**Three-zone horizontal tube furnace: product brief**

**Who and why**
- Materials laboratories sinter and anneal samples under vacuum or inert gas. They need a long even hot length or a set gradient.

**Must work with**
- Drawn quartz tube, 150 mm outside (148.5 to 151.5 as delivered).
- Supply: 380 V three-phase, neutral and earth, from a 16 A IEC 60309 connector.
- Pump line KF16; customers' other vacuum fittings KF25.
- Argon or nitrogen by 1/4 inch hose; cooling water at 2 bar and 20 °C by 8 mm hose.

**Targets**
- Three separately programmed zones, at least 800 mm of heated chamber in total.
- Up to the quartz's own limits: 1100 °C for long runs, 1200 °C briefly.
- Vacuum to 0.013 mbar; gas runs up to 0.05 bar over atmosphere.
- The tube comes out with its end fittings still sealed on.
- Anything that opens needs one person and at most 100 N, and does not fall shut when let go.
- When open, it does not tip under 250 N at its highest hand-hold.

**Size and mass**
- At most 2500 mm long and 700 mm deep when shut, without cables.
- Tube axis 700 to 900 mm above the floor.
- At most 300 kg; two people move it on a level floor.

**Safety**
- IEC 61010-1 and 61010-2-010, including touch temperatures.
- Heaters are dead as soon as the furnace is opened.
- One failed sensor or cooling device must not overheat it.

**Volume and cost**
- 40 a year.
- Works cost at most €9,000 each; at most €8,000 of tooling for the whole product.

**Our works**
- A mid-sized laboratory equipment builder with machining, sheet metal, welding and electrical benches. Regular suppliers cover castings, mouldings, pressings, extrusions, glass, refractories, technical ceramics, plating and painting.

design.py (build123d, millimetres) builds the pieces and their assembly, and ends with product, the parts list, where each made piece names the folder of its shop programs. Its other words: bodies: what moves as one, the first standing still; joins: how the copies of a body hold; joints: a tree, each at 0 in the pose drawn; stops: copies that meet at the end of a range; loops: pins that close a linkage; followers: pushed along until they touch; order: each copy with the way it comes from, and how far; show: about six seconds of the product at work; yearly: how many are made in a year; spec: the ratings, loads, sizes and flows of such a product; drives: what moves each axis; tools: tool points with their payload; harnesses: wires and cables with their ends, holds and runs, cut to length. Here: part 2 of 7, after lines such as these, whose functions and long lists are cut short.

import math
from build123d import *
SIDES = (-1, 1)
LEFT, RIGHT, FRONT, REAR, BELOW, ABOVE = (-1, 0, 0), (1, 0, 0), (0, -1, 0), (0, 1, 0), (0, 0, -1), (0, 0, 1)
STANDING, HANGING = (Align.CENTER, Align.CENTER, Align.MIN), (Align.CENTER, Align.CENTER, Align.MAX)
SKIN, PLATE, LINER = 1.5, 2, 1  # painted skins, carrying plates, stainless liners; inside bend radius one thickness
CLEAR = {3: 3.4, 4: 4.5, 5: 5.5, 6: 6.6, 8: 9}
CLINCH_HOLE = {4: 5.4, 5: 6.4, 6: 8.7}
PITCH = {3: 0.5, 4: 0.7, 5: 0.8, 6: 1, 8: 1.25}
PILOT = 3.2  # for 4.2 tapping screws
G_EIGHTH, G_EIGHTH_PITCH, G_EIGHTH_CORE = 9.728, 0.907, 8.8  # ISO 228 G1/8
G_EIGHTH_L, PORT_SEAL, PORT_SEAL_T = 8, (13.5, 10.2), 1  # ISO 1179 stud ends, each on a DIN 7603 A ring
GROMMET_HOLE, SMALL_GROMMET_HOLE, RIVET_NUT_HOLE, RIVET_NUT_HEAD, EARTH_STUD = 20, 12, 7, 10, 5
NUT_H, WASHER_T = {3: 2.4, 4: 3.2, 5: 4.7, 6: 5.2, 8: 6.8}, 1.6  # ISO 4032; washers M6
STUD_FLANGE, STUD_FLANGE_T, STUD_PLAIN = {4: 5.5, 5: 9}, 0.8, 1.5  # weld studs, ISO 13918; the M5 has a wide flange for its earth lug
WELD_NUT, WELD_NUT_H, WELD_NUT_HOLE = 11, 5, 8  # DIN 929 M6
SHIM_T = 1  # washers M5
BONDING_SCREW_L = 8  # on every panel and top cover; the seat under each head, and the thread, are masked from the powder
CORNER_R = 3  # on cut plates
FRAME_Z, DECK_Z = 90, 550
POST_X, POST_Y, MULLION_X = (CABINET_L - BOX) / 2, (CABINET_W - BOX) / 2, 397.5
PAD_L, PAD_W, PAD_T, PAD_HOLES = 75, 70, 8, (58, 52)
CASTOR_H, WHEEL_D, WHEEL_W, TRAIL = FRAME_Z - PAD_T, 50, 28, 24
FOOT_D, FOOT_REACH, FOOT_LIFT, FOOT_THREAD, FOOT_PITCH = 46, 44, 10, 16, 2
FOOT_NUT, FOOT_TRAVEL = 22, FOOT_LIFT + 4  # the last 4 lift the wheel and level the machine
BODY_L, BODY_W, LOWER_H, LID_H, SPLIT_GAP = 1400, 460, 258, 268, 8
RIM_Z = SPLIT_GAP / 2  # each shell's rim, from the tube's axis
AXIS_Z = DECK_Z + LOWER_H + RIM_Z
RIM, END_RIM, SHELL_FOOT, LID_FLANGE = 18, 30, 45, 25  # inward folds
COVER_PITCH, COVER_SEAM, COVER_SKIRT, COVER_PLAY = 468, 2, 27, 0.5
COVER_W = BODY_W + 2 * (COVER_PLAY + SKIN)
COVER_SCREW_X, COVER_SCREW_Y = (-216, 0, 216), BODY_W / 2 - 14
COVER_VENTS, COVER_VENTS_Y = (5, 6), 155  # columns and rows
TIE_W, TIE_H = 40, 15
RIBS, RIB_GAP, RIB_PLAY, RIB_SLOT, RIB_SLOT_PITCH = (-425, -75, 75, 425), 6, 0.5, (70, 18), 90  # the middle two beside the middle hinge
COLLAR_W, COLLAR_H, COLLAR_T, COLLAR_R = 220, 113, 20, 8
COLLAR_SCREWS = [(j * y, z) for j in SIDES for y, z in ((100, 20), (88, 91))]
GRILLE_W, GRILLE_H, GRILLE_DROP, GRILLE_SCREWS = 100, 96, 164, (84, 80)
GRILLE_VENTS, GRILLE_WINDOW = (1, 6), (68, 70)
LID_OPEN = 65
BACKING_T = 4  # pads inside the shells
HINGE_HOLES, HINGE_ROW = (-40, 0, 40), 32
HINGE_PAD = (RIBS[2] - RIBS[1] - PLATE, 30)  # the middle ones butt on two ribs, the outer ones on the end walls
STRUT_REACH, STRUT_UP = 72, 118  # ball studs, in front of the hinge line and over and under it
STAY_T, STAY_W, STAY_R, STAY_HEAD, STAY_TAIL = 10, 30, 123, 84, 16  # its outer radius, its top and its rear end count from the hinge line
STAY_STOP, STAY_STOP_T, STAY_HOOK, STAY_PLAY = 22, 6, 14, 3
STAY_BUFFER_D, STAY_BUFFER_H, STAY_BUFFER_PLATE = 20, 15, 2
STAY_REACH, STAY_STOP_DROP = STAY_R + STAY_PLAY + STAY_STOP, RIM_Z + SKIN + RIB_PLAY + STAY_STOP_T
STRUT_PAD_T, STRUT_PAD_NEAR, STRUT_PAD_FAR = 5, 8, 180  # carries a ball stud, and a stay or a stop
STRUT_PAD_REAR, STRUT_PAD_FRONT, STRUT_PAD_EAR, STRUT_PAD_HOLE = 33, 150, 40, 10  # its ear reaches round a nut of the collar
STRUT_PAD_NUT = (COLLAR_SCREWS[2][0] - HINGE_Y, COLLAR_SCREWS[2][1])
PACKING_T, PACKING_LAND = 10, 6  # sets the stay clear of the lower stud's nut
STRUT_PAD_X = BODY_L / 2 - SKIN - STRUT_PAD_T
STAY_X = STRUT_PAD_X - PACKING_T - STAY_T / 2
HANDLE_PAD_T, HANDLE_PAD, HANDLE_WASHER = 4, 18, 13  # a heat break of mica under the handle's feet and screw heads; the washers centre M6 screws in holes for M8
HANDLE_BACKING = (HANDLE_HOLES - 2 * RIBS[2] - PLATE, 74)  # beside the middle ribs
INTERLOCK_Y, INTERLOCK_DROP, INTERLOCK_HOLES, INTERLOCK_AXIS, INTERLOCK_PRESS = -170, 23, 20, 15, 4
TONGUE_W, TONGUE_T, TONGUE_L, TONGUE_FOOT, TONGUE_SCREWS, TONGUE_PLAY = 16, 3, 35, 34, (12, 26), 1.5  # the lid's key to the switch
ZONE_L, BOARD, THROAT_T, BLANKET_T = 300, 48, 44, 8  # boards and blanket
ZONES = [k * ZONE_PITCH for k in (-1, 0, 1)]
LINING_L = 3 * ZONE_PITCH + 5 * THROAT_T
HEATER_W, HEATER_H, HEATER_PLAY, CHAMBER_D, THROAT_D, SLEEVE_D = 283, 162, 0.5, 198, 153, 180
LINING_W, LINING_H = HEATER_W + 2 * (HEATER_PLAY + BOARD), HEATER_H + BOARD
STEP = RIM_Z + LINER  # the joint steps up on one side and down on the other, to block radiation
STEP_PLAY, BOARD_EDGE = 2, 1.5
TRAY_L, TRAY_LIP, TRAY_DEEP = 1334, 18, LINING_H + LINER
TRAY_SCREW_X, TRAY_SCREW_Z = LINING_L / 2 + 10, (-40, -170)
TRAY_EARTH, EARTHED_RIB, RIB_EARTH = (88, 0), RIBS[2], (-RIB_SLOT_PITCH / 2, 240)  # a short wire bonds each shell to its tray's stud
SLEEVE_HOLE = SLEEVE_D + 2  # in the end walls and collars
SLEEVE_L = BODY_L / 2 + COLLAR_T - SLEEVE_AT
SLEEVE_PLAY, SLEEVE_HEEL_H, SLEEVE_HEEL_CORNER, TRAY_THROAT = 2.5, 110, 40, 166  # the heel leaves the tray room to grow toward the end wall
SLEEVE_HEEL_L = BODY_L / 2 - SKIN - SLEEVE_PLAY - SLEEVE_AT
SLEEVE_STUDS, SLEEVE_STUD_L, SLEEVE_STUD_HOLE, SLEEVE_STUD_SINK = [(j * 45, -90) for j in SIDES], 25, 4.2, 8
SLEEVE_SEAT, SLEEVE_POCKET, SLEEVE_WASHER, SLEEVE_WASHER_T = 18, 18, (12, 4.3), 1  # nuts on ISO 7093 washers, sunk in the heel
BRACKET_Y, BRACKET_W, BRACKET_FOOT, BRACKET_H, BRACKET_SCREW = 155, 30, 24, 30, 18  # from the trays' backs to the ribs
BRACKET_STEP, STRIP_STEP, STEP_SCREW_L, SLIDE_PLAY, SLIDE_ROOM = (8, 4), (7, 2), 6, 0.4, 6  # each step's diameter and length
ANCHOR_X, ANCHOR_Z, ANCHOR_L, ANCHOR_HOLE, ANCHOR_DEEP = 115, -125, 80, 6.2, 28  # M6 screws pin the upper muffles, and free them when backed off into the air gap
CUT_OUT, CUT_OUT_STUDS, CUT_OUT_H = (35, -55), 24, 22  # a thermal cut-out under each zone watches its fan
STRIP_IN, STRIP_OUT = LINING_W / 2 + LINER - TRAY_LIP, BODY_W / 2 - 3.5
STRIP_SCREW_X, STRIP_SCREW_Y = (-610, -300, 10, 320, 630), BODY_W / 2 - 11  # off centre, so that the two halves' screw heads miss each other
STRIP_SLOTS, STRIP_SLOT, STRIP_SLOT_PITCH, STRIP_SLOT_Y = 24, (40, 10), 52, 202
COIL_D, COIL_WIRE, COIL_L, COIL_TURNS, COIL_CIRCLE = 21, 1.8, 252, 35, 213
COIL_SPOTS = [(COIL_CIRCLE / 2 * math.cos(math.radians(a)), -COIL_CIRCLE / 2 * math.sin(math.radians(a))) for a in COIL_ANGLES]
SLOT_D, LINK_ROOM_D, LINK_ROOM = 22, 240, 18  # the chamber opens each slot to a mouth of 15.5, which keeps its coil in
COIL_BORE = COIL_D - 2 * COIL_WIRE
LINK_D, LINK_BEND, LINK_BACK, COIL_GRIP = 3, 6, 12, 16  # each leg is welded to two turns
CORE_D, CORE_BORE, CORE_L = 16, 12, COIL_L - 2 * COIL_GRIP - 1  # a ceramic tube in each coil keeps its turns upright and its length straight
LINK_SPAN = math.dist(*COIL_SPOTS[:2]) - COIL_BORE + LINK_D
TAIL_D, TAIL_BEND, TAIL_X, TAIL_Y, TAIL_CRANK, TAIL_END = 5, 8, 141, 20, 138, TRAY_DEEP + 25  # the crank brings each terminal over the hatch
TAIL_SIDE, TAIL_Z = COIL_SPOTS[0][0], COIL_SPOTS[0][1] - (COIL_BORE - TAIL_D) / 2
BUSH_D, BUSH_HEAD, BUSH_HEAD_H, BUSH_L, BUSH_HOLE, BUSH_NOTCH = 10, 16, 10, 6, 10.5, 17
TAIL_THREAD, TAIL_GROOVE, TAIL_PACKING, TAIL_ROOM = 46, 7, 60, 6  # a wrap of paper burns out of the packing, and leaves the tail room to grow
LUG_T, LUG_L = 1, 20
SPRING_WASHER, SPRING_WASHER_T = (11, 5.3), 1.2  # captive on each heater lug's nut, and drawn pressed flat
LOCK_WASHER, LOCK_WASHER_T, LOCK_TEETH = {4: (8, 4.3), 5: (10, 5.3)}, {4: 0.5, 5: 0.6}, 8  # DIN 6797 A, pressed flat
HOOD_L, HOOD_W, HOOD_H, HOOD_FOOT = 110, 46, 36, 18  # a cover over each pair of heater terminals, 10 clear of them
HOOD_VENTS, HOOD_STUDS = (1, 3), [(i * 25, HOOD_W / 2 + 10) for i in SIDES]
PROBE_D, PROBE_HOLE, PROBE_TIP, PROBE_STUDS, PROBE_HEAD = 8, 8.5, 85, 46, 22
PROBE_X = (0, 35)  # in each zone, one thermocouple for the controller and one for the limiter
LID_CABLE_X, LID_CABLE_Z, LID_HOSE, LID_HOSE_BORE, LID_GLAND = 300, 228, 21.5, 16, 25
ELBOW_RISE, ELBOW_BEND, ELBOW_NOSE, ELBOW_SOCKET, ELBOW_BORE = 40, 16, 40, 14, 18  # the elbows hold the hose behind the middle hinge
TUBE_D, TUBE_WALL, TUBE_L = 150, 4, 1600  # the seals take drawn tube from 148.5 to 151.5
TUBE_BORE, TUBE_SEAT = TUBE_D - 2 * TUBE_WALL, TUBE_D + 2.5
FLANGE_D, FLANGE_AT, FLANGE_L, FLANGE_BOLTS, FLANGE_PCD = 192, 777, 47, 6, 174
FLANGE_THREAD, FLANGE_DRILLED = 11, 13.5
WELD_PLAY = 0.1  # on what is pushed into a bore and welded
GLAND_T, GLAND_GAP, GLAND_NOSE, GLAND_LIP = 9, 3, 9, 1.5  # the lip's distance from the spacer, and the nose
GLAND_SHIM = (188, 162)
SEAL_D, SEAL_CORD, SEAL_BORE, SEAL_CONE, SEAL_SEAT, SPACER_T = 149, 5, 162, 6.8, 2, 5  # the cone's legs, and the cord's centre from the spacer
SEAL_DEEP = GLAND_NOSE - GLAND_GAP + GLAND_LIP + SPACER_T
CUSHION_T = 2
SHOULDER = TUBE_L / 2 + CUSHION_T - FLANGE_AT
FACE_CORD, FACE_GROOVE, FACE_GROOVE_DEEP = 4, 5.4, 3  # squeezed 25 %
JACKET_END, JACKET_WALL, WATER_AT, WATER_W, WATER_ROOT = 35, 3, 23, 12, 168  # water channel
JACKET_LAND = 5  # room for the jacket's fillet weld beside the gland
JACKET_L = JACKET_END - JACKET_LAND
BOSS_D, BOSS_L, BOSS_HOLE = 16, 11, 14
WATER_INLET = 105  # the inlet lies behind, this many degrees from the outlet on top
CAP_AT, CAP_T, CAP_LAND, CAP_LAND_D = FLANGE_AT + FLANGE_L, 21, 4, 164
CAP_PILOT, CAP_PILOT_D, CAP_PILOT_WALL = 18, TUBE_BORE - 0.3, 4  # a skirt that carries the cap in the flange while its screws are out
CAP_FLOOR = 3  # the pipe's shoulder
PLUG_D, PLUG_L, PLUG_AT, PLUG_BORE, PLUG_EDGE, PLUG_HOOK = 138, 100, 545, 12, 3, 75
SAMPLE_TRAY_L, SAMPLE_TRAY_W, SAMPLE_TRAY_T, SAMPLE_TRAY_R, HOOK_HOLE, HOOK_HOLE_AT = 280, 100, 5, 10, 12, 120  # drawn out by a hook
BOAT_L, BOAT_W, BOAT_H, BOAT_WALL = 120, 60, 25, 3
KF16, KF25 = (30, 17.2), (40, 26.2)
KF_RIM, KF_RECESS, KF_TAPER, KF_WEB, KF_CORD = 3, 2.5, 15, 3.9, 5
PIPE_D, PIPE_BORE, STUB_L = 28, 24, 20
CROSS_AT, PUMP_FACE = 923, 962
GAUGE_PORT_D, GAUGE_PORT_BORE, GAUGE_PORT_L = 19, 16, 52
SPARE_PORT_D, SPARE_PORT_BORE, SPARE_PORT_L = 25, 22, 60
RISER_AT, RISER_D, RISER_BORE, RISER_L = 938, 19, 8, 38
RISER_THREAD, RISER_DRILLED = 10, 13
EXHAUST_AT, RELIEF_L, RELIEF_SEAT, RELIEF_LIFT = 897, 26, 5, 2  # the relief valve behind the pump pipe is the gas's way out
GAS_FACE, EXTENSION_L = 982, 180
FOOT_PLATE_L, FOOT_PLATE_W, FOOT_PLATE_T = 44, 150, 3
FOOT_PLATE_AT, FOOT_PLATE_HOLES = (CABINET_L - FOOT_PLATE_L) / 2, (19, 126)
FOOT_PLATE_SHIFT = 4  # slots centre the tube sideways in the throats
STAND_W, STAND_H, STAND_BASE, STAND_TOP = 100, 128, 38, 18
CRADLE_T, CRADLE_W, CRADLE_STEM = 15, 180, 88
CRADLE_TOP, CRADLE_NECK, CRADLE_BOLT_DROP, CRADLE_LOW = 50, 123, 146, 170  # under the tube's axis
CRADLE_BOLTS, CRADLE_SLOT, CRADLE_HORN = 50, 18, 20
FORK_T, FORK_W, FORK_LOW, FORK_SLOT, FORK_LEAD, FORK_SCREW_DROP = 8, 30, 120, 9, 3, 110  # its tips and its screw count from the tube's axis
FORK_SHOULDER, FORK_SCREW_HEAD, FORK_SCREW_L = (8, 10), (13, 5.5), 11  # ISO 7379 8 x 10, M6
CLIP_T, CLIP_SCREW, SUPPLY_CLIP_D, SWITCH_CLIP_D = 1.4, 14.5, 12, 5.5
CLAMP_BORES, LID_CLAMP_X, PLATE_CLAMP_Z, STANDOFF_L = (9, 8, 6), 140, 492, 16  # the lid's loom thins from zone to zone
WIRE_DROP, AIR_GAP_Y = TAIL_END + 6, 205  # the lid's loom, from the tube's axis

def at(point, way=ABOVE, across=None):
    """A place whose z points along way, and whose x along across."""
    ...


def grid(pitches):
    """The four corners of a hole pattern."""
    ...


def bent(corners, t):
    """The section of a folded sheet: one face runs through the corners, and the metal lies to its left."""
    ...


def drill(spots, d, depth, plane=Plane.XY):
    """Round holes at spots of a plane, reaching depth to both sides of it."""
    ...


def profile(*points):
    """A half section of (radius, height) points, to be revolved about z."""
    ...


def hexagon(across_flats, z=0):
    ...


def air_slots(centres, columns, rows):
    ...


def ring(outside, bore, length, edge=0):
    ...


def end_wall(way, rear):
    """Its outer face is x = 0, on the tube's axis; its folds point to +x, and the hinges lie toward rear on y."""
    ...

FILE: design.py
def make_lid_left_wall():
    return end_wall(1, 1)


def make_lid_right_wall():
    with BuildPart() as wall:
        add(end_wall(1, -1))
        drill([(SKIN + INTERLOCK_AXIS, -INTERLOCK_Y - y) for y in TONGUE_SCREWS], CLINCH_HOLE[4], SKIN, Plane.XY.offset(RIM_Z))
    return wall.part


def shell_rib(high):
    """Ties the long walls together round the tray and carries it; y counts from the tube's axis, away from the joint."""
    near, far = RIM_Z + SKIN + RIB_PLAY, RIM_Z + high - SKIN
    with BuildPart() as rib:
        with BuildSketch() as outline:
            with Locations((0, near)):
                Rectangle(BODY_W - 2 * SKIN, far - near, align=(Align.CENTER, Align.MIN))
            chamfer(outline.vertices(), 4)  # clears the walls' bends
            RectangleRounded(LINING_W + 2 * (LINER + RIB_GAP), 2 * (TRAY_DEEP + RIB_GAP), RIB_GAP, mode=Mode.SUBTRACT)
            with Locations((0, (TRAY_DEEP + RIB_GAP + far) / 2)):
                with GridLocations(RIB_SLOT_PITCH, 0, 3, 1):  # for the cooling air, and for a sling
                    SlotOverall(*RIB_SLOT, mode=Mode.SUBTRACT)
        extrude(amount=PLATE / 2, both=True)
        drill([(i * BRACKET_Y, TRAY_DEEP + BRACKET_SCREW) for i in SIDES], CLINCH_HOLE[5], PLATE)
        drill([RIB_EARTH], EARTH_STUD, PLATE)
    return rib.part


def make_lower_rib():
    return shell_rib(LOWER_H)


def make_lid_rib():
    with BuildPart() as rib:
        add(shell_rib(LID_H))
        drill([(AIR_GAP_Y, WIRE_DROP)], GROMMET_HOLE, PLATE)
    return rib.part


def make_roof_tie():  # under each seam of the top covers
    with BuildPart() as tie:
        section = bent([(TIE_W / 2, -TIE_H), (TIE_W / 2, 0), (-TIE_W / 2, 0), (-TIE_W / 2, -TIE_H)], SKIN)
        extrude(Plane.XZ * section, BODY_W / 2 - LID_FLANGE, both=True)
    return tie.part


def top_cover(closed_end):
    """Its top is z = 0; an end cover has a third skirt at +x."""
    start = -(COVER_PITCH - COVER_SEAM) / 2
    skirt = BODY_L / 2 + 2 * SKIN - COVER_PITCH
    end = skirt - 2.5 * SKIN if closed_end else -start
    with BuildPart() as cover:
        section = bent([(COVER_W / 2, -COVER_SKIRT), (COVER_W / 2, 0), (-COVER_W / 2, 0), (-COVER_W / 2, -COVER_SKIRT)], SKIN)
        extrude(Plane.YZ.offset(start) * section, end - start, dir=RIGHT)
        if closed_end:
            extrude(Plane.XZ * bent([(skirt, -COVER_SKIRT), (skirt, 0), (end, 0)], SKIN), COVER_W / 2 - 2.5 * SKIN, both=True)
            for j in SIDES:  # the skirts run on under the reliefs and close the corners
                with Locations((skirt - 1.25 * SKIN, j * (COVER_W - SKIN) / 2, -2.5 * SKIN)):
                    Box(2.5 * SKIN, SKIN, COVER_SKIRT - 2.5 * SKIN, align=HANGING)
            with Locations((skirt - SKIN / 2, 0, -2.5 * SKIN)):
                Box(SKIN, COVER_W - 2 * SKIN - 1, COVER_SKIRT - 2.5 * SKIN, align=HANGING)
        extrude(air_slots([(0, j * COVER_VENTS_Y) for j in SIDES], *COVER_VENTS), -SKIN, mode=Mode.SUBTRACT)  # warm air leaves here
        drill([(x, j * COVER_SCREW_Y) for x in COVER_SCREW_X for j in SIDES], CLEAR[4], SKIN)
    return cover.part


def make_middle_cover():
    return top_cover(False)


def make_end_cover():
    return top_cover(True)


def make_collar_half():
    with BuildPart() as collar:
        with BuildSketch() as outline:
            with Locations((0, RIM_Z)):
                Rectangle(COLLAR_W, COLLAR_H - RIM_Z, align=(Align.CENTER, Align.MIN))
            fillet(outline.vertices().group_by(Axis.Y)[-1], COLLAR_R)
            Circle(SLEEVE_HOLE / 2, mode=Mode.SUBTRACT)
        extrude(amount=COLLAR_T)
        drill(COLLAR_SCREWS, CLEAR[5], COLLAR_T)
    return collar.part


def make_end_grille():
    with BuildPart() as grille:
        with BuildSketch():
            RectangleRounded(GRILLE_W, GRILLE_H, 4)
        extrude(amount=SKIN)
        extrude(air_slots([(0, 0)], *GRILLE_VENTS), SKIN, mode=Mode.SUBTRACT)
        drill(grid(GRILLE_SCREWS), CLEAR[4], SKIN)
    return grille.part


def make_handle_pad():
    return ring(HANDLE_PAD, CLEAR[6], HANDLE_PAD_T)


def make_handle_washer():
    return ring(HANDLE_WASHER, CLEAR[6], HANDLE_PAD_T)


def backing(length, width, holes):
    with BuildPart() as pad:
        with BuildSketch():
            RectangleRounded(length, width, CORNER_R)
        extrude(amount=BACKING_T)
        drill([(x, 0) for x in holes], CLINCH_HOLE[6], BACKING_T)
    return pad.part


def make_hinge_pad():
    return backing(*HINGE_PAD, HINGE_HOLES)


def make_handle_backing():
    return backing(*HANDLE_BACKING, [0])


def make_strut_pad():
    """The hinge line is the x axis, as it is for the stay and its packing."""
    with BuildPart() as pad:
        with BuildSketch(Plane.YZ) as outline:
            Polygon((-STRUT_PAD_FRONT, STRUT_PAD_EAR), (-STRUT_PAD_FRONT, STRUT_PAD_NEAR), (-STRUT_PAD_REAR, STRUT_PAD_NEAR), (-STRUT_PAD_REAR, STRUT_PAD_FAR),
                    (-STAY_R, STRUT_PAD_FAR), align=None)
            fillet(outline.vertices(), CORNER_R)
        extrude(amount=STRUT_PAD_T / 2, both=True)
        drill([STRUT_PAD_NUT], STRUT_PAD_HOLE, STRUT_PAD_T, Plane.YZ)
        drill([(-STRUT_REACH, STRUT_UP)], 8, STRUT_PAD_T, Plane.YZ)  # M8; a nut locks the stud
    return pad.part


def make_lid_stay():
    with BuildPart() as stay:
        with BuildSketch(Plane.YZ) as outline:
            Circle(STAY_R)
            Circle(STAY_R - STAY_W, mode=Mode.SUBTRACT)
            with Locations(Rot(0, 0, LID_OPEN) * Pos(STAY_PLAY - STAY_REACH, -STAY_STOP_DROP - STAY_BUFFER_H)):
                Rectangle(STAY_STOP + STAY_W / 2, STAY_HOOK, align=(Align.MIN, Align.MAX))
            with Locations((-STAY_TAIL, 0)):
                Rectangle(2 * STAY_R, 2 * STAY_R, align=Align.MAX, mode=Mode.INTERSECT)
            with Locations((-STAY_R, 0)):
                Rectangle(STAY_W, STAY_HEAD, align=Align.MIN)
            fillet(outline.vertices().filter_by(lambda v: abs(v.Y) > CORNER_R), CORNER_R)
        extrude(amount=STAY_T / 2, both=True)
    return stay.part


def make_stay_packing():
    with BuildPart() as packing:
        with BuildSketch(Plane.YZ):
            with Locations((-STAY_R - PACKING_LAND, STRUT_PAD_NEAR + PACKING_LAND)):
                RectangleRounded(STAY_W + 2 * PACKING_LAND, STAY_HEAD - STRUT_PAD_NEAR, CORNER_R, align=Align.MIN)
        extrude(amount=PACKING_T / 2, both=True)
    return packing.part


def make_stay_stop():
    """The buffer hangs under z = 0, and the end at +x is welded to the strut pad."""
    with BuildPart() as stop:
        with BuildSketch() as outline:
            with Locations((-STAY_STOP / 2, 0)):
                Rectangle(STAY_STOP / 2 + STRUT_PAD_X - STAY_X, STAY_STOP, align=(Align.MIN, Align.CENTER))
            fillet(outline.vertices().group_by(Axis.X)[0], CORNER_R)
        extrude(amount=STAY_STOP_T)
        drill([(0, 0)], 6, STAY_STOP_T)  # M6
    return stop.part


# ---------------------------------------------------------------- hot chamber

def make_tray():
    y = LINING_W / 2 + LINER
    with BuildPart() as tray:
        section = bent([(-STRIP_IN, -RIM_Z), (-y, -RIM_Z), (-y, -TRAY_DEEP), (y, -TRAY_DEEP), (y, -RIM_Z), (STRIP_IN, -RIM_Z)], LINER)
        extrude(Plane.YZ * section, TRAY_L / 2, both=True)
        floor = Plane.XY.offset(-TRAY_DEEP)
        drill([(x + TAIL_X, j * TAIL_Y) for x in ZONES for j in SIDES], BUSH_HOLE, LINER, floor)
        drill([(x + probe, 0) for x in ZONES for probe in PROBE_X], PROBE_HOLE, LINER, floor)
        drill([(x + probe, j * PROBE_STUDS / 2) for x in ZONES for probe in PROBE_X for j in SIDES], 4, LINER, floor)
        drill([(x + TAIL_X - across, along) for x in ZONES for along, across in HOOD_STUDS], 4, LINER, floor)
        drill([(x + CUT_OUT[0], CUT_OUT[1] + j * CUT_OUT_STUDS / 2) for x in ZONES for j in SIDES], 3, LINER, floor)
        drill([(x + i * ANCHOR_X, ANCHOR_Z) for x in ZONES for i in SIDES], WELD_NUT_HOLE, y, Plane.XZ)
        drill([(i * TRAY_SCREW_X, z) for i in SIDES for z in TRAY_SCREW_Z], CLEAR[4], y, Plane.XZ)
    return tray.part


def make_tray_end():
    """The lining bears on x = 0; the folds point away from it."""
    flange = (TRAY_L - LINING_L) / 2
    with BuildPart() as end:
        section = bent([(flange, LINING_W / 2), (0, LINING_W / 2), (0, -LINING_W / 2), (flange, -LINING_W / 2)], LINER)
        extrude(Plane.XY.offset(LINER - LINING_H) * section, LINING_H - STEP - 2 * LINER, dir=ABOVE)
        drill([(0, 0)], TRAY_THROAT, LINER, Plane.YZ)
        drill([(TRAY_SCREW_X - LINING_L / 2, z) for z in TRAY_SCREW_Z], PILOT, LINING_W, Plane.XZ)
    return end.part


def angle_bracket(slot, travel, turn):
    """Its foot lies on the tray's back at z = 0 and its slotted leg on a rib at x = 0."""
    with BuildPart() as bracket:
        extrude(Plane.XZ * bent([(0, BRACKET_H), (0, 0), (BRACKET_FOOT, 0)], SKIN), BRACKET_W / 2, both=True)
        with BuildSketch(Plane.YZ):
            with Locations((0, BRACKET_SCREW)):
                SlotCenterToCenter(travel, slot, rotation=turn)
        extrude(amount=SKIN, mode=Mode.SUBTRACT)
    return bracket.part


def make_tray_bracket():
    return angle_bracket(CLEAR[5], 2, 90)


def make_sliding_bracket():  # rides on its screw's step
    return angle_bracket(BRACKET_STEP[0] + SLIDE_PLAY, SLIDE_ROOM / 2, 0)


def make_vent_strip():
    """Steadies the tray's lip on the shell's rim and covers the air gap; y = 0 is its row of screws."""
    with BuildPart() as strip:
        with BuildSketch():
            with Locations((0, (STRIP_IN + STRIP_OUT) / 2 - STRIP_SCREW_Y)):
                RectangleRounded(TRAY_L, STRIP_OUT - STRIP_IN, 2)
            with Locations((0, STRIP_SLOT_Y - STRIP_SCREW_Y)):
                with GridLocations(STRIP_SLOT_PITCH, 0, STRIP_SLOTS, 1):
                    SlotOverall(*STRIP_SLOT, mode=Mode.SUBTRACT)
            with Locations(*[(x, 0) for x in STRIP_SCREW_X]):  # room for the tray's growth
                SlotCenterToCenter(SLIDE_ROOM, STRIP_STEP[0] + SLIDE_PLAY, mode=Mode.SUBTRACT)
        extrude(amount=SKIN)
    return strip.part


def lining_outline():
    """The lining's section inside the tray, with its stepped joint; chamfers clear the tray's bends."""
    y, nose = LINING_W / 2, HEATER_W / 2 + STEP_PLAY
    with BuildSketch(Plane.YZ) as section:
        Polygon((-y, -LINING_H), (y, -LINING_H), (y, -STEP), (HEATER_W / 2, -STEP), (HEATER_W / 2, 0), (-nose, 0), (-nose, STEP),
                (STEP_PLAY - STRIP_IN, STEP), (STEP_PLAY - STRIP_IN, -STEP), (-y, -STEP), align=None)
        chamfer(section.vertices().filter_by(lambda v: abs(v.X) > STRIP_IN), BOARD_EDGE)
    return section.sketch


def throat(thickness):
    with BuildPart() as board:
        extrude(lining_outline(), thickness / 2, both=True)
        drill([(0, 0)], THROAT_D, thickness, Plane.YZ)
    return board.part


def make_throat_board():  # between the zones, and three deep at each end
    return throat(THROAT_T)


def make_joint_blanket():  # drawn squeezed; a muffle slides in between two of them on slip sheets
    return throat(BLANKET_T)


def side_board(side):
    with BuildPart() as board:
        extrude(lining_outline(), ZONE_L / 2, both=True)
        with Locations((0, side * (LINING_W - BOARD) / 2, 0)):
            Box(ZONE_L, BOARD, 2 * HEATER_H, mode=Mode.INTERSECT)
        drill([(i * ANCHOR_X, ANCHOR_Z) for i in SIDES], CLEAR[6], LINING_W, Plane.XZ)
    return board.part


def make_high_side_board():
    return side_board(-1)


def make_low_side_board():
    return side_board(1)


def make_roof_board():
    with BuildPart() as board:
        extrude(lining_outline(), ZONE_L / 2, both=True)
        split(bisect_by=Plane.XY.offset(-HEATER_H), keep=Keep.BOTTOM)
        drill([(TAIL_X, j * TAIL_Y) for j in SIDES], BUSH_NOTCH, LINING_H)
        with Locations(*[(ZONE_L / 2, j * TAIL_Y, 0) for j in SIDES]):  # the tails' holes are open to the edge
            Box(ZONE_L - 2 * TAIL_X, BUSH_NOTCH, LINING_H, align=HANGING, mode=Mode.SUBTRACT)
    return board.part


def make_floor_board():
    with BuildPart() as board:
        add(make_roof_board())
        drill([(x, 0) for x in PROBE_X], PROBE_HOLE, LINING_H)
    return board.part


def tail_corners(side):
    """A tail's way in y and z, from its coil to its terminal."""
    return [(side * TAIL_SIDE, TAIL_Z), (side * TAIL_SIDE, -TAIL_CRANK), (side * TAIL_Y, -TAIL_CRANK), (side * TAIL_Y, -TAIL_END)]


def half_shell():  # cut from a vacuum-formed fibre block
    with BuildPart() as muffle:
        with BuildSketch(Plane.YZ):
            Rectangle(HEATER_W, HEATER_H, align=(Align.CENTER, Align.MAX))
            Circle(CHAMBER_D / 2, mode=Mode.SUBTRACT)
            with Locations(*COIL_SPOTS):
                Circle(SLOT_D / 2, mode=Mode.SUBTRACT)
        extrude(amount=ZONE_L / 2, both=True)
        for i in SIDES:  # room for the links between the coils
            drill([(0, 0)], LINK_ROOM_D, LINK_ROOM, Plane.YZ.offset(i * ZONE_L / 2))
        for j in SIDES:  # grooves for the tails
            with BuildSketch(Plane.YZ.offset(ZONE_L / 2)):
                with BuildLine():
                    FilletPolyline(*tail_corners(j), radius=TAIL_BEND)
                    offset(amount=TAIL_GROOVE / 2)
                make_face()
            extrude(amount=LINK_ROOM, both=True, mode=Mode.SUBTRACT)
    return muffle.part


def make_upper_muffle():
    with BuildPart() as muffle:
        add(half_shell())
        for j in SIDES:
            drill([(i * ANCHOR_X, ANCHOR_Z) for i in SIDES], ANCHOR_HOLE, ANCHOR_DEEP, Plane.XZ.offset(j * HEATER_W / 2))
    return muffle.part


def make_lower_muffle():
    with BuildPart() as muffle:
        add(half_shell())
        drill([(x, 0) for x in PROBE_X], PROBE_HOLE, HEATER_H)
    return muffle.part

def make_end_sleeve():
    """Its heel is bolted to two studs of the tray's end, and its round nose fills the collar."""
    with BuildPart() as sleeve:
        with BuildSketch(Plane.YZ) as heel:
            Rectangle(SLEEVE_D, SLEEVE_HEEL_H, align=(Align.CENTER, Align.MAX))
            chamfer(heel.vertices().group_by(Axis.Y)[0], SLEEVE_HEEL_CORNER)
        extrude(amount=SLEEVE_HEEL_L)
        with BuildSketch(Plane.YZ.offset(SLEEVE_HEEL_L)):
            Circle(SLEEVE_D / 2)
            Rectangle(SLEEVE_D, SLEEVE_D, align=(Align.CENTER, Align.MIN), mode=Mode.SUBTRACT)
        extrude(amount=SLEEVE_L - SLEEVE_HEEL_L)
        drill([(0, 0)], THROAT_D, SLEEVE_L, Plane.YZ)
        drill(SLEEVE_STUDS, SLEEVE_STUD_HOLE, SLEEVE_HEEL_L, Plane.YZ)
        drill(SLEEVE_STUDS, SLEEVE_POCKET, SLEEVE_HEEL_L - SLEEVE_SEAT, Plane.YZ.offset(SLEEVE_HEEL_L))
        with Locations(*[at((0, *spot), RIGHT) for spot in SLEEVE_STUDS]):  # countersunk for the studs' flanges
            Cone(SLEEVE_STUD_SINK / 2, 0, SLEEVE_STUD_SINK / 2, align=STANDING, mode=Mode.SUBTRACT)
    return sleeve.part


def make_heating_coil():
    return ring(COIL_D, COIL_BORE, COIL_L)


def make_coil_core():
    return ring(CORE_D, CORE_BORE, CORE_L)


def bent_rod(d, radius, *corners):
    with BuildPart() as rod:
        with BuildLine() as path:
            FilletPolyline(*corners, radius=radius)
        with BuildSketch(Plane(origin=corners[0], z_dir=Vector(corners[1]) - Vector(corners[0]))):
            Circle(d / 2)
        sweep(path=path.wire())
    return rod.part


def make_coil_link():  # a staple welded into the ends of two coils, which lie at x = 0
    y = LINK_SPAN / 2
    return bent_rod(LINK_D, LINK_BEND, (-COIL_GRIP, -y, 0), (LINK_BACK, -y, 0), (LINK_BACK, y, 0), (-COIL_GRIP, y, 0))


def tail(side):
    """Welded into a coil's end, and threaded M5 where it passes the tray."""
    return bent_rod(TAIL_D, TAIL_BEND, (COIL_L / 2 - COIL_GRIP - TAIL_X, side * TAIL_SIDE, TAIL_Z), *[(0, y, z) for y, z in tail_corners(side)])


def make_coil_tail():
    return tail(1)


def make_return_tail():
    return tail(-1)


def make_tail_packing():  # beds a tail's crank in its groove, and stops the hot air
    with BuildPart() as packing:
        Box(LINK_ROOM, TAIL_PACKING, TAIL_GROOVE)
        drill([(0, 0)], TAIL_ROOM, TAIL_PACKING, Plane.XZ)
    return packing.part


def make_terminal_bush():
    with BuildPart() as bush:
        Cylinder(BUSH_HEAD / 2, BUSH_HEAD_H, align=STANDING)
        Cylinder(BUSH_D / 2, BUSH_L, align=HANGING)
        chamfer(bush.edges().group_by(Axis.Z)[0] + bush.edges().group_by(Axis.Z)[-1], 0.5)
        drill([(0, 0)], CLEAR[5], BUSH_HEAD_H)
    return bush.part


def make_terminal_cap():
    with BuildPart() as cap:
        Cylinder(BUSH_HEAD / 2, BUSH_HEAD_H, align=STANDING)
        chamfer(cap.edges().group_by(Axis.Z)[-1], 0.5)
        drill([(0, 0)], BUSH_HOLE, BUSH_L)
        drill([(0, 0)], CLEAR[5], BUSH_HEAD_H)
    return cap.part


def make_terminal_cover():
    """Stands on the tray's back at z = 0, over two terminals on the x axis; their wires leave by its ends."""
    y = HOOD_W / 2
    with BuildPart() as cover:
        extrude(Plane.YZ * bent([(y + HOOD_FOOT, LINER), (y, LINER), (y, HOOD_H), (-y, HOOD_H), (-y, 0)], LINER), HOOD_L / 2, both=True)
        fillet(cover.edges().filter_by(Axis.Z).group_by(Axis.Y)[-1], CORNER_R)
        extrude(air_slots([(0, 0)], *HOOD_VENTS), HOOD_H, mode=Mode.SUBTRACT)
        drill(HOOD_STUDS, CLEAR[4], LINER)
    return cover.part


# ---------------------------------------------------------------- tube, flanges and ports; z points out along the tube

def make_quartz_tube():
    return ring(TUBE_D, TUBE_BORE, TUBE_L)


def make_sample_tray():  # lies on its long edges in the tube
    with BuildPart() as tray:
        with BuildSketch():
            RectangleRounded(SAMPLE_TRAY_L, SAMPLE_TRAY_W, SAMPLE_TRAY_R)
        extrude(amount=SAMPLE_TRAY_T)
        drill([(i * HOOK_HOLE_AT, 0) for i in SIDES], HOOK_HOLE, SAMPLE_TRAY_T)
    return tray.part


def make_sample_boat():
    with BuildPart() as boat:
        with BuildSketch():
            RectangleRounded(BOAT_L, BOAT_W, 2 * BOAT_WALL)
        extrude(amount=BOAT_H)
        offset(amount=-BOAT_WALL, openings=boat.faces().sort_by(Axis.Z)[-1])
    return boat.part


def bolt_circle():
    turns = [math.radians((k + 0.5) * 360 / FLANGE_BOLTS) for k in range(FLANGE_BOLTS)]
    return [(FLANGE_PCD / 2 * math.cos(a), FLANGE_PCD / 2 * math.sin(a)) for a in turns]


def cone_gap(d):
    """How far a seal's cone stands off the spacer at a diameter."""
    return SEAL_CONE - (d - TUBE_D) / 2


def make_flange_body():
    seat, rim = (FLANGE_D - WELD_PLAY) / 2 - JACKET_WALL, FLANGE_D / 2
    with BuildPart() as body:
        revolve(profile((SEAL_BORE / 2 + 1, 0), (seat - 0.5, 0), (seat, 0.5), (seat, JACKET_END), (rim, JACKET_END), (rim, FLANGE_L - 1),
                        (rim - 1, FLANGE_L), (TUBE_BORE / 2 + 0.5, FLANGE_L), (TUBE_BORE / 2, FLANGE_L - 0.5), (TUBE_BORE / 2, SHOULDER), (TUBE_SEAT / 2, SHOULDER),
                        *[(d / 2, SEAL_DEEP + cone_gap(d)) for d in (TUBE_SEAT, SEAL_BORE)], (SEAL_BORE / 2, 2)), Axis.Z)
        with BuildSketch(Plane.XZ):
            with Locations((WATER_ROOT / 2, WATER_AT)):  # water channel
                Rectangle(rim, WATER_W, align=(Align.MIN, Align.CENTER))
            with Locations((TUBE_D / 2, FLANGE_L)):  # groove of the cap's O-ring
                Rectangle(FACE_GROOVE, FACE_GROOVE_DEEP, align=(Align.MIN, Align.MAX))
        revolve(axis=Axis.Z, mode=Mode.SUBTRACT)
        for z in (0, FLANGE_L):  # M6, blind, outside the seals
            drill(bolt_circle(), 6, FLANGE_THREAD, Plane.XY.offset(z))
            drill(bolt_circle(), 6 - PITCH[6], FLANGE_DRILLED, Plane.XY.offset(z))
    return body.part


def make_water_jacket():  # its seam to the flange's rim is dressed flush
    with BuildPart() as jacket:
        with Locations((0, 0, JACKET_LAND)):
            add(ring(FLANGE_D, FLANGE_D - 2 * JACKET_WALL, JACKET_L))
        with Locations(*[Rot(0, 0, a) * at((FLANGE_D / 2, 0, WATER_AT), RIGHT) for a in (0, WATER_INLET)]):
            Cylinder(BOSS_HOLE / 2, 4 * JACKET_WALL, mode=Mode.SUBTRACT)
    return jacket.part


def make_water_boss():
    bore, spigot, rim = G_EIGHTH / 2, (BOSS_HOLE - WELD_PLAY) / 2, BOSS_D / 2  # G1/8
    with BuildPart() as boss:
        revolve(profile((bore, 0), (spigot - 0.5, 0), (spigot, 0.5), (spigot, JACKET_WALL), (rim, JACKET_WALL), (rim, BOSS_L - 0.5),
                        (rim - 0.5, BOSS_L), (bore, BOSS_L)), Axis.Z)
    return boss.part


def make_seal_gland():
    seat, nose = TUBE_SEAT / 2, SEAL_BORE / 2 - 0.2
    with BuildPart() as gland:
        Cylinder(FLANGE_D / 2, GLAND_T, align=HANGING)
        chamfer(gland.edges().filter_by(GeomType.CIRCLE), 1)
        drill([(0, 0)], TUBE_SEAT, GLAND_T)
        revolve(profile((seat, 0), (nose, 0), (nose, GLAND_NOSE), (TUBE_D / 2 + SEAL_CONE - GLAND_LIP, GLAND_NOSE),
                        (seat, GLAND_NOSE + GLAND_LIP - cone_gap(TUBE_SEAT))), Axis.Z)
        drill(bolt_circle(), CLEAR[6], GLAND_T)
    return gland.part


def make_gland_shim():
    with BuildPart() as shim:
        add(ring(*GLAND_SHIM, GLAND_GAP))
        drill(bolt_circle(), CLEAR[6], GLAND_GAP)
    return shim.part


def make_seal_spacer():
    return ring(SEAL_BORE - 0.2, TUBE_SEAT, SPACER_T, 0.4)


def make_tube_cushion():  # takes 1.8 kN from the tube's end under vacuum
    return ring(TUBE_SEAT - 0.2, TUBE_BORE, CUSHION_T)


def make_end_cap():
    with BuildPart() as cap:
        with Locations((0, 0, CAP_LAND)):
            Cylinder(FLANGE_D / 2, CAP_T - CAP_LAND, align=STANDING)
        chamfer(cap.edges().filter_by(GeomType.CIRCLE), 1)
        Cylinder(CAP_LAND_D / 2, CAP_LAND, align=STANDING)
        Cylinder(CAP_PILOT_D / 2, CAP_PILOT, align=HANGING)
        chamfer(cap.edges().group_by(Axis.Z)[0], 1.5)
        with Locations((0, 0, -CAP_FLOOR)):
            Cylinder(TUBE_BORE / 2 - CAP_PILOT_WALL, CAP_PILOT, align=HANGING, mode=Mode.SUBTRACT)
        drill([(0, 0)], PIPE_BORE, CAP_T)
        Cylinder((PIPE_D + WELD_PLAY) / 2, CAP_T, align=STANDING, mode=Mode.SUBTRACT)  # the pipe is welded to its shoulder, from inside
        drill(bolt_circle(), CLEAR[6], CAP_T)
    return cap.part


def make_tube_plug():  # lies in the tube and shields the seals from radiation
    with BuildPart() as plug:
        Cylinder(PLUG_D / 2, PLUG_L, align=STANDING)
        chamfer(plug.edges().filter_by(GeomType.CIRCLE), PLUG_EDGE)
        drill([(0, 0)], PLUG_BORE, PLUG_L)
        drill([(0, PLUG_HOOK)], PLUG_BORE, PLUG_D / 2, Plane.YZ.offset(PLUG_D / 2))  # the loading hook catches here, through the bore
    return plug.part


def kf_stub(size, tube, bore, length):
    """An ISO 2861 flange with its face on z = 0 and its neck up to length."""
    rim, recess = size[0] / 2, size[1] / 2
    back = KF_RIM + (rim - tube / 2) * math.tan(math.radians(KF_TAPER))
    with BuildPart() as stub:
        revolve(profile((bore / 2, KF_RECESS), (recess, KF_RECESS), (recess, 0), (rim, 0), (rim, KF_RIM), (tube / 2, back),
                        (tube / 2, length), (bore / 2, length)), Axis.Z)
    return stub.part


def make_port_flange():
    return kf_stub(KF25, PIPE_D, PIPE_BORE, STUB_L)


def saddled(branch, length):
    """A branch coped to the pipe whose axis runs along x at z = length."""
    with BuildPart() as piece:
        add(branch)
        drill([(0, length)], PIPE_D, PIPE_D, Plane.YZ)
    return piece.part


def make_gauge_port():
    return saddled(kf_stub(KF16, GAUGE_PORT_D, GAUGE_PORT_BORE, GAUGE_PORT_L), GAUGE_PORT_L)


def make_spare_port():
    return saddled(kf_stub(KF25, SPARE_PORT_D, SPARE_PORT_BORE, SPARE_PORT_L), SPARE_PORT_L)


def make_gas_riser():
    with BuildPart() as riser:
        add(saddled(ring(RISER_D, RISER_BORE, RISER_L), RISER_L))
        drill([(0, 0)], G_EIGHTH, RISER_THREAD)  # G1/8
        drill([(0, 0)], G_EIGHTH_CORE, RISER_DRILLED)
    return riser.part


def make_pump_pipe():
    with BuildPart() as pipe:
        add(ring(PIPE_D, PIPE_BORE, PUMP_FACE - STUB_L - CAP_AT))
        for i, bore in ((1, GAUGE_PORT_BORE), (-1, SPARE_PORT_BORE)):
            drill([(0, CROSS_AT - CAP_AT)], bore, PIPE_D / 2, Plane.YZ.offset(i * PIPE_D / 2))
        drill([(0, EXHAUST_AT - CAP_AT)], RISER_BORE, PIPE_D / 2, Plane.XZ.offset(-PIPE_D / 2))
    return pipe.part


def make_gas_pipe():
    with BuildPart() as pipe:
        add(ring(PIPE_D, PIPE_BORE, GAS_FACE - STUB_L - CAP_AT))
        drill([(0, RISER_AT - CAP_AT)], RISER_BORE, PIPE_D / 2, Plane.YZ.offset(PIPE_D / 2))
    return pipe.part


def make_extension_pipe():
    return ring(PIPE_D, PIPE_BORE, EXTENSION_L - 2 * STUB_L)


def make_support_foot():
    with BuildPart() as foot:
        with BuildSketch():
            RectangleRounded(FOOT_PLATE_L, FOOT_PLATE_W, CORNER_R)
            with Locations(*[(POST_X - FOOT_PLATE_AT + x, y) for x, y in grid(FOOT_PLATE_HOLES)]):
                SlotCenterToCenter(FOOT_PLATE_SHIFT, CLEAR[5], rotation=90, mode=Mode.SUBTRACT)
        extrude(amount=FOOT_PLATE_T)
    return foot.part


def make_support_stand():
    """A channel with tapered flanges; the web's outer face is x = 0."""
    with BuildPart() as stand:
        section = bent([(-STAND_BASE, -STAND_W / 2), (0, -STAND_W / 2), (0, STAND_W / 2), (-STAND_BASE, STAND_W / 2)], PLATE)
        extrude(section, STAND_H, dir=ABOVE)
        with BuildSketch(Plane.XZ):
            Polygon((-STAND_BASE, 0), (-STAND_TOP, STAND_H), (-STAND_BASE, STAND_H), align=None)
        extrude(amount=STAND_W, both=True, mode=Mode.SUBTRACT)
        with BuildSketch(Plane.YZ):  # the slots set the tube's height
            with Locations(*[(j * CRADLE_BOLTS / 2, AXIS_Z - CRADLE_BOLT_DROP - DECK_Z - FOOT_PLATE_T) for j in SIDES]):
                SlotOverall(CRADLE_SLOT, CLEAR[6], rotation=90)
        extrude(amount=-PLATE, mode=Mode.SUBTRACT)
    return stand.part


def make_flange_cradle():
    """Its arc lies about the origin."""
    half = [(CRADLE_STEM / 2, -CRADLE_LOW), (CRADLE_STEM / 2, -CRADLE_NECK), (CRADLE_W / 2, -CRADLE_TOP - CRADLE_HORN), (CRADLE_W / 2, -CRADLE_TOP)]
    with BuildPart() as cradle:
        with BuildSketch() as outline:
            Polygon(*half, *[(-x, y) for x, y in half[::-1]], align=None)
            fillet(outline.vertices(), 2 * CORNER_R)
            Circle(FLANGE_D / 2, mode=Mode.SUBTRACT)
        extrude(amount=CRADLE_T)
        drill([*[(i * CRADLE_BOLTS / 2, -CRADLE_BOLT_DROP) for i in SIDES], (0, -FORK_SCREW_DROP)], 6, CRADLE_T)  # M6
    return cradle.part


def make_flange_fork():
    """Its arc lies about the origin, and is welded to the water jacket on the side away from the cradle."""
    with BuildPart() as fork:
        with BuildSketch() as outline:
            Rectangle(FORK_W, FORK_LOW, align=(Align.CENTER, Align.MAX))
            Circle(FLANGE_D / 2, mode=Mode.SUBTRACT)
            with Locations((0, -FORK_LOW)):
                SlotCenterToCenter(2 * (FORK_LOW - FORK_SCREW_DROP + 1), FORK_SLOT, rotation=90, mode=Mode.SUBTRACT)
            chamfer(outline.vertices().group_by(Axis.Y)[0], FORK_LEAD)
        extrude(amount=FORK_T)
    return fork.part


# ---------------------------------------------------------------- bought: fasteners and seals

def shank(d, length):
    """A screw's thread under z = 0, with its lead."""
    revolve(profile((0, 0), (0, -length), (0.4 * d, -length), (d / 2, 0.1 * d - length), (d / 2, 0)), Axis.Z)


def domed_head(across, high):
    with BuildSketch(Plane.XZ) as section:
        with BuildLine():
            Polyline((0.24 * across, high), (0, high), (0, 0), (across / 2, 0), (across / 2, 0.15 * high))
            RadiusArc((across / 2, 0.15 * high), (0.24 * across, high), -0.55 * across)
        make_face()
    return section.sketch


def hexagon_blank(flats, high):
    with BuildPart() as blank:
        Cylinder(0.58 * flats, high, align=STANDING)
        chamfer(blank.edges().filter_by(GeomType.CIRCLE), 0.07 * flats)
        extrude(hexagon(flats), high, mode=Mode.INTERSECT)
    return blank.part


def make_button_screw(d, length):  # ISO 7380
    across, key = {4: (7.6, 2.5), 5: (9.5, 3), 6: (10.5, 4)}[d]
    with BuildPart() as screw:
        revolve(domed_head(across, 0.55 * d), Axis.Z)
        shank(d, length)
        extrude(hexagon(key, 0.2 * d), d, mode=Mode.SUBTRACT)
    return screw.part


def make_cap_screw(d, length):  # ISO 4762
    with BuildPart() as screw:
        Cylinder(0.75 * d + 0.5, d, align=STANDING)
        chamfer(screw.edges().group_by(Axis.Z)[-1], 0.5)
        shank(d, length)
        extrude(hexagon(d - 1, 0.45 * d), d, mode=Mode.SUBTRACT)
    return screw.part


def make_hexagon_screw(d, length):  # ISO 4017
    flats, high = {6: (10, 4)}[d]
    with BuildPart() as screw:
        add(hexagon_blank(flats, high))
        shank(d, length)
    return screw.part


def make_stepped_screw(d, step):
    """The step bears on z = 0, and the head stays clear of the sheet that it guides."""
    with BuildPart() as screw:
        with Locations((0, 0, step[1])):
            Cylinder(1.3 * d, d / 2, align=STANDING)
        chamfer(screw.edges().group_by(Axis.Z)[-1], 0.5)
        Cylinder(step[0] / 2, step[1], align=STANDING)
        shank(d, STEP_SCREW_L)
        extrude(hexagon(d - 1, step[1] - 0.5), d, mode=Mode.SUBTRACT)
    return screw.part


def make_shoulder_screw():  # ISO 7379; the shoulder bears on z = 0
    with BuildPart() as screw:
        with Locations((0, 0, FORK_SHOULDER[1])):
            Cylinder(FORK_SCREW_HEAD[0] / 2, FORK_SCREW_HEAD[1], align=STANDING)
        chamfer(screw.edges().group_by(Axis.Z)[-1], 0.5)
        Cylinder(FORK_SHOULDER[0] / 2, FORK_SHOULDER[1], align=STANDING)
        shank(6, FORK_SCREW_L)
        extrude(hexagon(4, FORK_SHOULDER[1] + 2.2), FORK_SCREW_HEAD[1], mode=Mode.SUBTRACT)
    return screw.part


def make_tapping_screw(d, length):
    with BuildPart() as screw:
        Cylinder(0.95 * d, 0.83 * d, align=STANDING)
        fillet(screw.edges().group_by(Axis.Z)[-1], 0.35 * d)
        revolve(profile((0, 0), (0, -length), (0.1 * d, -length), (d / 2, 0.8 * d - length), (d / 2, 0)), Axis.Z)
        with Locations((0, 0, 0.83 * d)):
            Box(d, 0.2 * d, d, mode=Mode.SUBTRACT)
            Box(0.2 * d, d, d, mode=Mode.SUBTRACT)
    return screw.part


def make_nut(d):  # ISO 4032
    flats, high = {3: 5.5, 4: 7, 5: 8, 6: 10, 8: 13}[d], NUT_H[d]
    with BuildPart() as nut:
        add(hexagon_blank(flats, high))
        drill([(0, 0)], d, high)
    return nut.part


def make_flange_nut():  # M4
    with BuildPart() as nut:
        add(hexagon_blank(7, 4.6))
        revolve(profile((0, 0), (5, 0), (5, 0.8), (3.4, 1.5), (0, 1.5)), Axis.Z)
        drill([(0, 0)], 4, 5)
    return nut.part


def make_washer(d):  # ISO 7089
    return ring(*{5: (10, 5.3, SHIM_T), 6: (12, 6.4, WASHER_T)}[d])


def make_sprung_nut():
    with BuildPart() as nut:
        add(ring(*SPRING_WASHER, SPRING_WASHER_T))
        with Locations((0, 0, SPRING_WASHER_T)):
            add(make_nut(5))
    return nut.part


def make_toothed_washer(d):
    with BuildPart() as washer:
        add(ring(*LOCK_WASHER[d], LOCK_WASHER_T[d]))
        with PolarLocations(LOCK_WASHER[d][0] / 2, LOCK_TEETH):
            Box(0.48 * d, 0.32 * d, 2 * LOCK_WASHER_T[d], mode=Mode.SUBTRACT)
    return washer.part


def make_bonding_screw(d):
    """A button screw whose captive toothed washer bites a cover's bare seat at z = 0, and earths it through the thread."""
    with BuildPart() as screw:
        add(make_toothed_washer(d))
        with Locations((0, 0, LOCK_WASHER_T[d])):
            add(make_button_screw(d, BONDING_SCREW_L))
    return screw.part


def make_clinch_nut(d):
    across, high = {4: (7.9, 2), 5: (8.7, 2), 6: (11, 4)}[d]
    with BuildPart() as nut:
        Cylinder(across / 2, high, align=STANDING)
        Cylinder(CLINCH_HOLE[d] / 2, 0.9, align=HANGING)
        drill([(0, 0)], d, high)
    return nut.part


def make_stud(d, length):  # a clinch stud is locked by a head and an undercut that sink into the sheet
    with BuildPart() as stud:
        Cylinder(d / 2, length, align=STANDING)
        chamfer(stud.edges().group_by(Axis.Z)[-1], 0.12 * d)
    return stud.part


def make_weld_stud(d, length):
    with BuildPart() as stud:
        add(make_stud(d, length))
        Cylinder(STUD_FLANGE[d] / 2, STUD_FLANGE_T, align=STANDING)
    return stud.part


def make_weld_nut():  # M6; its pilot centres it in the sheet's hole
    with BuildPart() as nut:
        extrude(hexagon(WELD_NUT), WELD_NUT_H)
        Cylinder((WELD_NUT_HOLE - WELD_PLAY) / 2, 0.6, align=HANGING)
        drill([(0, 0)], 6, WELD_NUT_H)
    return nut.part


def make_standoff():  # M5
    with BuildPart() as standoff:
        extrude(hexagon(8), STANDOFF_L)
        drill([(0, 0)], 5, STANDOFF_L)
    return standoff.part


def make_rivet_nut():  # M5, flat head
    with BuildPart() as nut:
        revolve(profile((2.5, -12), (3.45, -12), (3.45, 0), (5, 0), (5, 1), (2.8, 1), (2.8, -6.5), (2.5, -6.5)), Axis.Z)
    return nut.part


def make_o_ring(bore, cord):
    with BuildPart() as seal:
        Torus((bore + cord) / 2, cord / 2)
    return seal.part


def make_port_seal():
    return ring(*PORT_SEAL, PORT_SEAL_T)


def make_grommet(hole):  # pushed in from its flange's side
    bore, seat = hole / 2 - 2.5, hole / 2
    with BuildPart() as grommet:
        revolve(profile((bore, 2.5), (seat + 2.5, 2.5), (seat + 2.5, 0), (seat, 0), (seat, -PLATE), (seat + 0.8, -PLATE), (seat - 1, -PLATE - 3),
                        (bore, -PLATE - 3)), Axis.Z)
        fillet(grommet.edges().filter_by(GeomType.CIRCLE).group_by(Axis.Z)[-1], 1)
    return grommet.part


def make_lid_gland():
    """A swivel elbow on the wall at z = 0; the hose leaves along +x."""
    corners, flats = [(0, 0, -9), (0, 0, ELBOW_RISE), (ELBOW_NOSE, 0, ELBOW_RISE)], LID_GLAND + 5
    mouth = Plane(origin=corners[-1], x_dir=REAR, z_dir=LEFT)
    with BuildPart() as gland:
        add(bent_rod(LID_GLAND, ELBOW_BEND, *corners))
        extrude(hexagon(flats), 6)
        extrude(mouth * hexagon(flats), ELBOW_SOCKET)
        add(bent_rod(ELBOW_BORE, ELBOW_BEND, *corners), mode=Mode.SUBTRACT)
        drill([(0, 0)], LID_HOSE, ELBOW_SOCKET, mouth)
    return gland.part


def make_gland_nut(d):
    with BuildPart() as nut:
        extrude(hexagon(d + 6), 6)
        drill([(0, 0)], d, 6)
    return nut.part


def clip_axis(bore):
    return bore / 2 + CLIP_T


def make_cable_clip(bore):
    """Shut, on z = 0; the wires run along y and the screw stands at +x."""
    with BuildPart() as clip:
        with BuildSketch(Plane.XZ):
            Rectangle(CLIP_SCREW + 6, 2 * CLIP_T, align=(Align.MIN, Align.MIN))
            with Locations((0, clip_axis(bore))):
                Circle(clip_axis(bore))
                Circle(bore / 2, mode=Mode.SUBTRACT)
        extrude(amount=6, both=True)
        fillet(clip.edges().filter_by(Axis.Z).group_by(Axis.X)[-1], 4.8)
        drill([(CLIP_SCREW, 0)], 5.3, 2 * CLIP_T)
    return clip.part


def make_ring_lug():  # M5; the wire leaves along +x
    with BuildPart() as lug:
        with BuildSketch():
            Circle(5)
            Rectangle(12, 4, align=(Align.MIN, Align.CENTER))
        extrude(amount=LUG_T)
        with Locations(at((LUG_L, 0, 2.7), LEFT)):
            Cylinder(2.7, 9, align=STANDING)
            Cylinder(1.8, 7, align=STANDING, mode=Mode.SUBTRACT)
        drill([(0, 0)], 5.3, LUG_T)
    return lug.part


# ---------------------------------------------------------------- bought: castors and lid hardware

def make_castor_plate():
    with BuildPart() as plate:
        with BuildSketch(Plane.XY.offset(CASTOR_H)):
            RectangleRounded(PAD_L - 2, PAD_W - 2, 6)
        extrude(amount=-4)
        with Locations((0, 0, CASTOR_H)):
            Cylinder(26, 10, align=HANGING)  # ball race
            Cylinder(6, 16, align=HANGING)  # king pin
        drill(grid(PAD_HOLES), CLEAR[6], CASTOR_H)
    return plate.part


def make_castor_fork():
    top = CASTOR_H - 10
    with BuildPart() as fork:
        with BuildSketch(Plane.XZ):
            Polygon((-34, top), (-TRAIL - 13, WHEEL_D / 2), (-TRAIL + 9, WHEEL_D / 2 - 9), (28, top - 12), (28, top), align=None)
            with Locations((-TRAIL, WHEEL_D / 2)):
                Circle(13)
        extrude(amount=WHEEL_W / 2 + 4.5, both=True)
        with Locations((0, 0, top - 6)):
            Box(100, WHEEL_W + 1, top, align=HANGING, mode=Mode.SUBTRACT)
        with Locations((FOOT_REACH, 0, top)):  # the arm and nut of the foot
            Box(FOOT_REACH, 26, 6, align=(Align.MAX, Align.CENTER, Align.MAX))
            Cylinder(13, FOOT_NUT, align=HANGING)
        drill([(FOOT_REACH, 0)], FOOT_THREAD, top)
        drill([(0, 0)], 12.2, 6, Plane.XY.offset(top))
        with Locations(at((-TRAIL, 0, WHEEL_D / 2), REAR)):
            Cylinder(4, 2 * WHEEL_W, mode=Mode.SUBTRACT)
    return fork.part


def make_castor_axle():
    with BuildPart() as axle:
        for j in SIDES:
            with Locations(at((-TRAIL, j * (WHEEL_W / 2 + 4.5), WHEEL_D / 2), (0, j, 0))):
                Cylinder(8, 2, align=STANDING)
                Cylinder(4, WHEEL_W, align=HANGING)
    return axle.part


def make_castor_wheel():
    with BuildPart() as wheel:
        with Locations(at((-TRAIL, 0, WHEEL_D / 2), REAR)):
            Cylinder(WHEEL_D / 2, WHEEL_W)
            fillet(wheel.edges().filter_by(GeomType.CIRCLE), 3)
            Cylinder(4.1, WHEEL_W, mode=Mode.SUBTRACT)
    return wheel.part


def make_castor_foot():
    with BuildPart() as foot:
        r, top = FOOT_THREAD / 2, CASTOR_H - FOOT_LIFT - 8
        revolve(profile((0, 4), (FOOT_D / 2 - 1, 4), (FOOT_D / 2 - 1, 9), (r + 3, 17), (r, 17), (r, top), (0, top)), Axis.Z)
        extrude(hexagon(19, 17), 8)
    return foot.part


def make_castor_sole():
    with BuildPart() as sole:
        Cylinder(FOOT_D / 2, 4, align=STANDING)
        fillet(sole.edges().group_by(Axis.Z)[0], 1.5)
    return sole.part
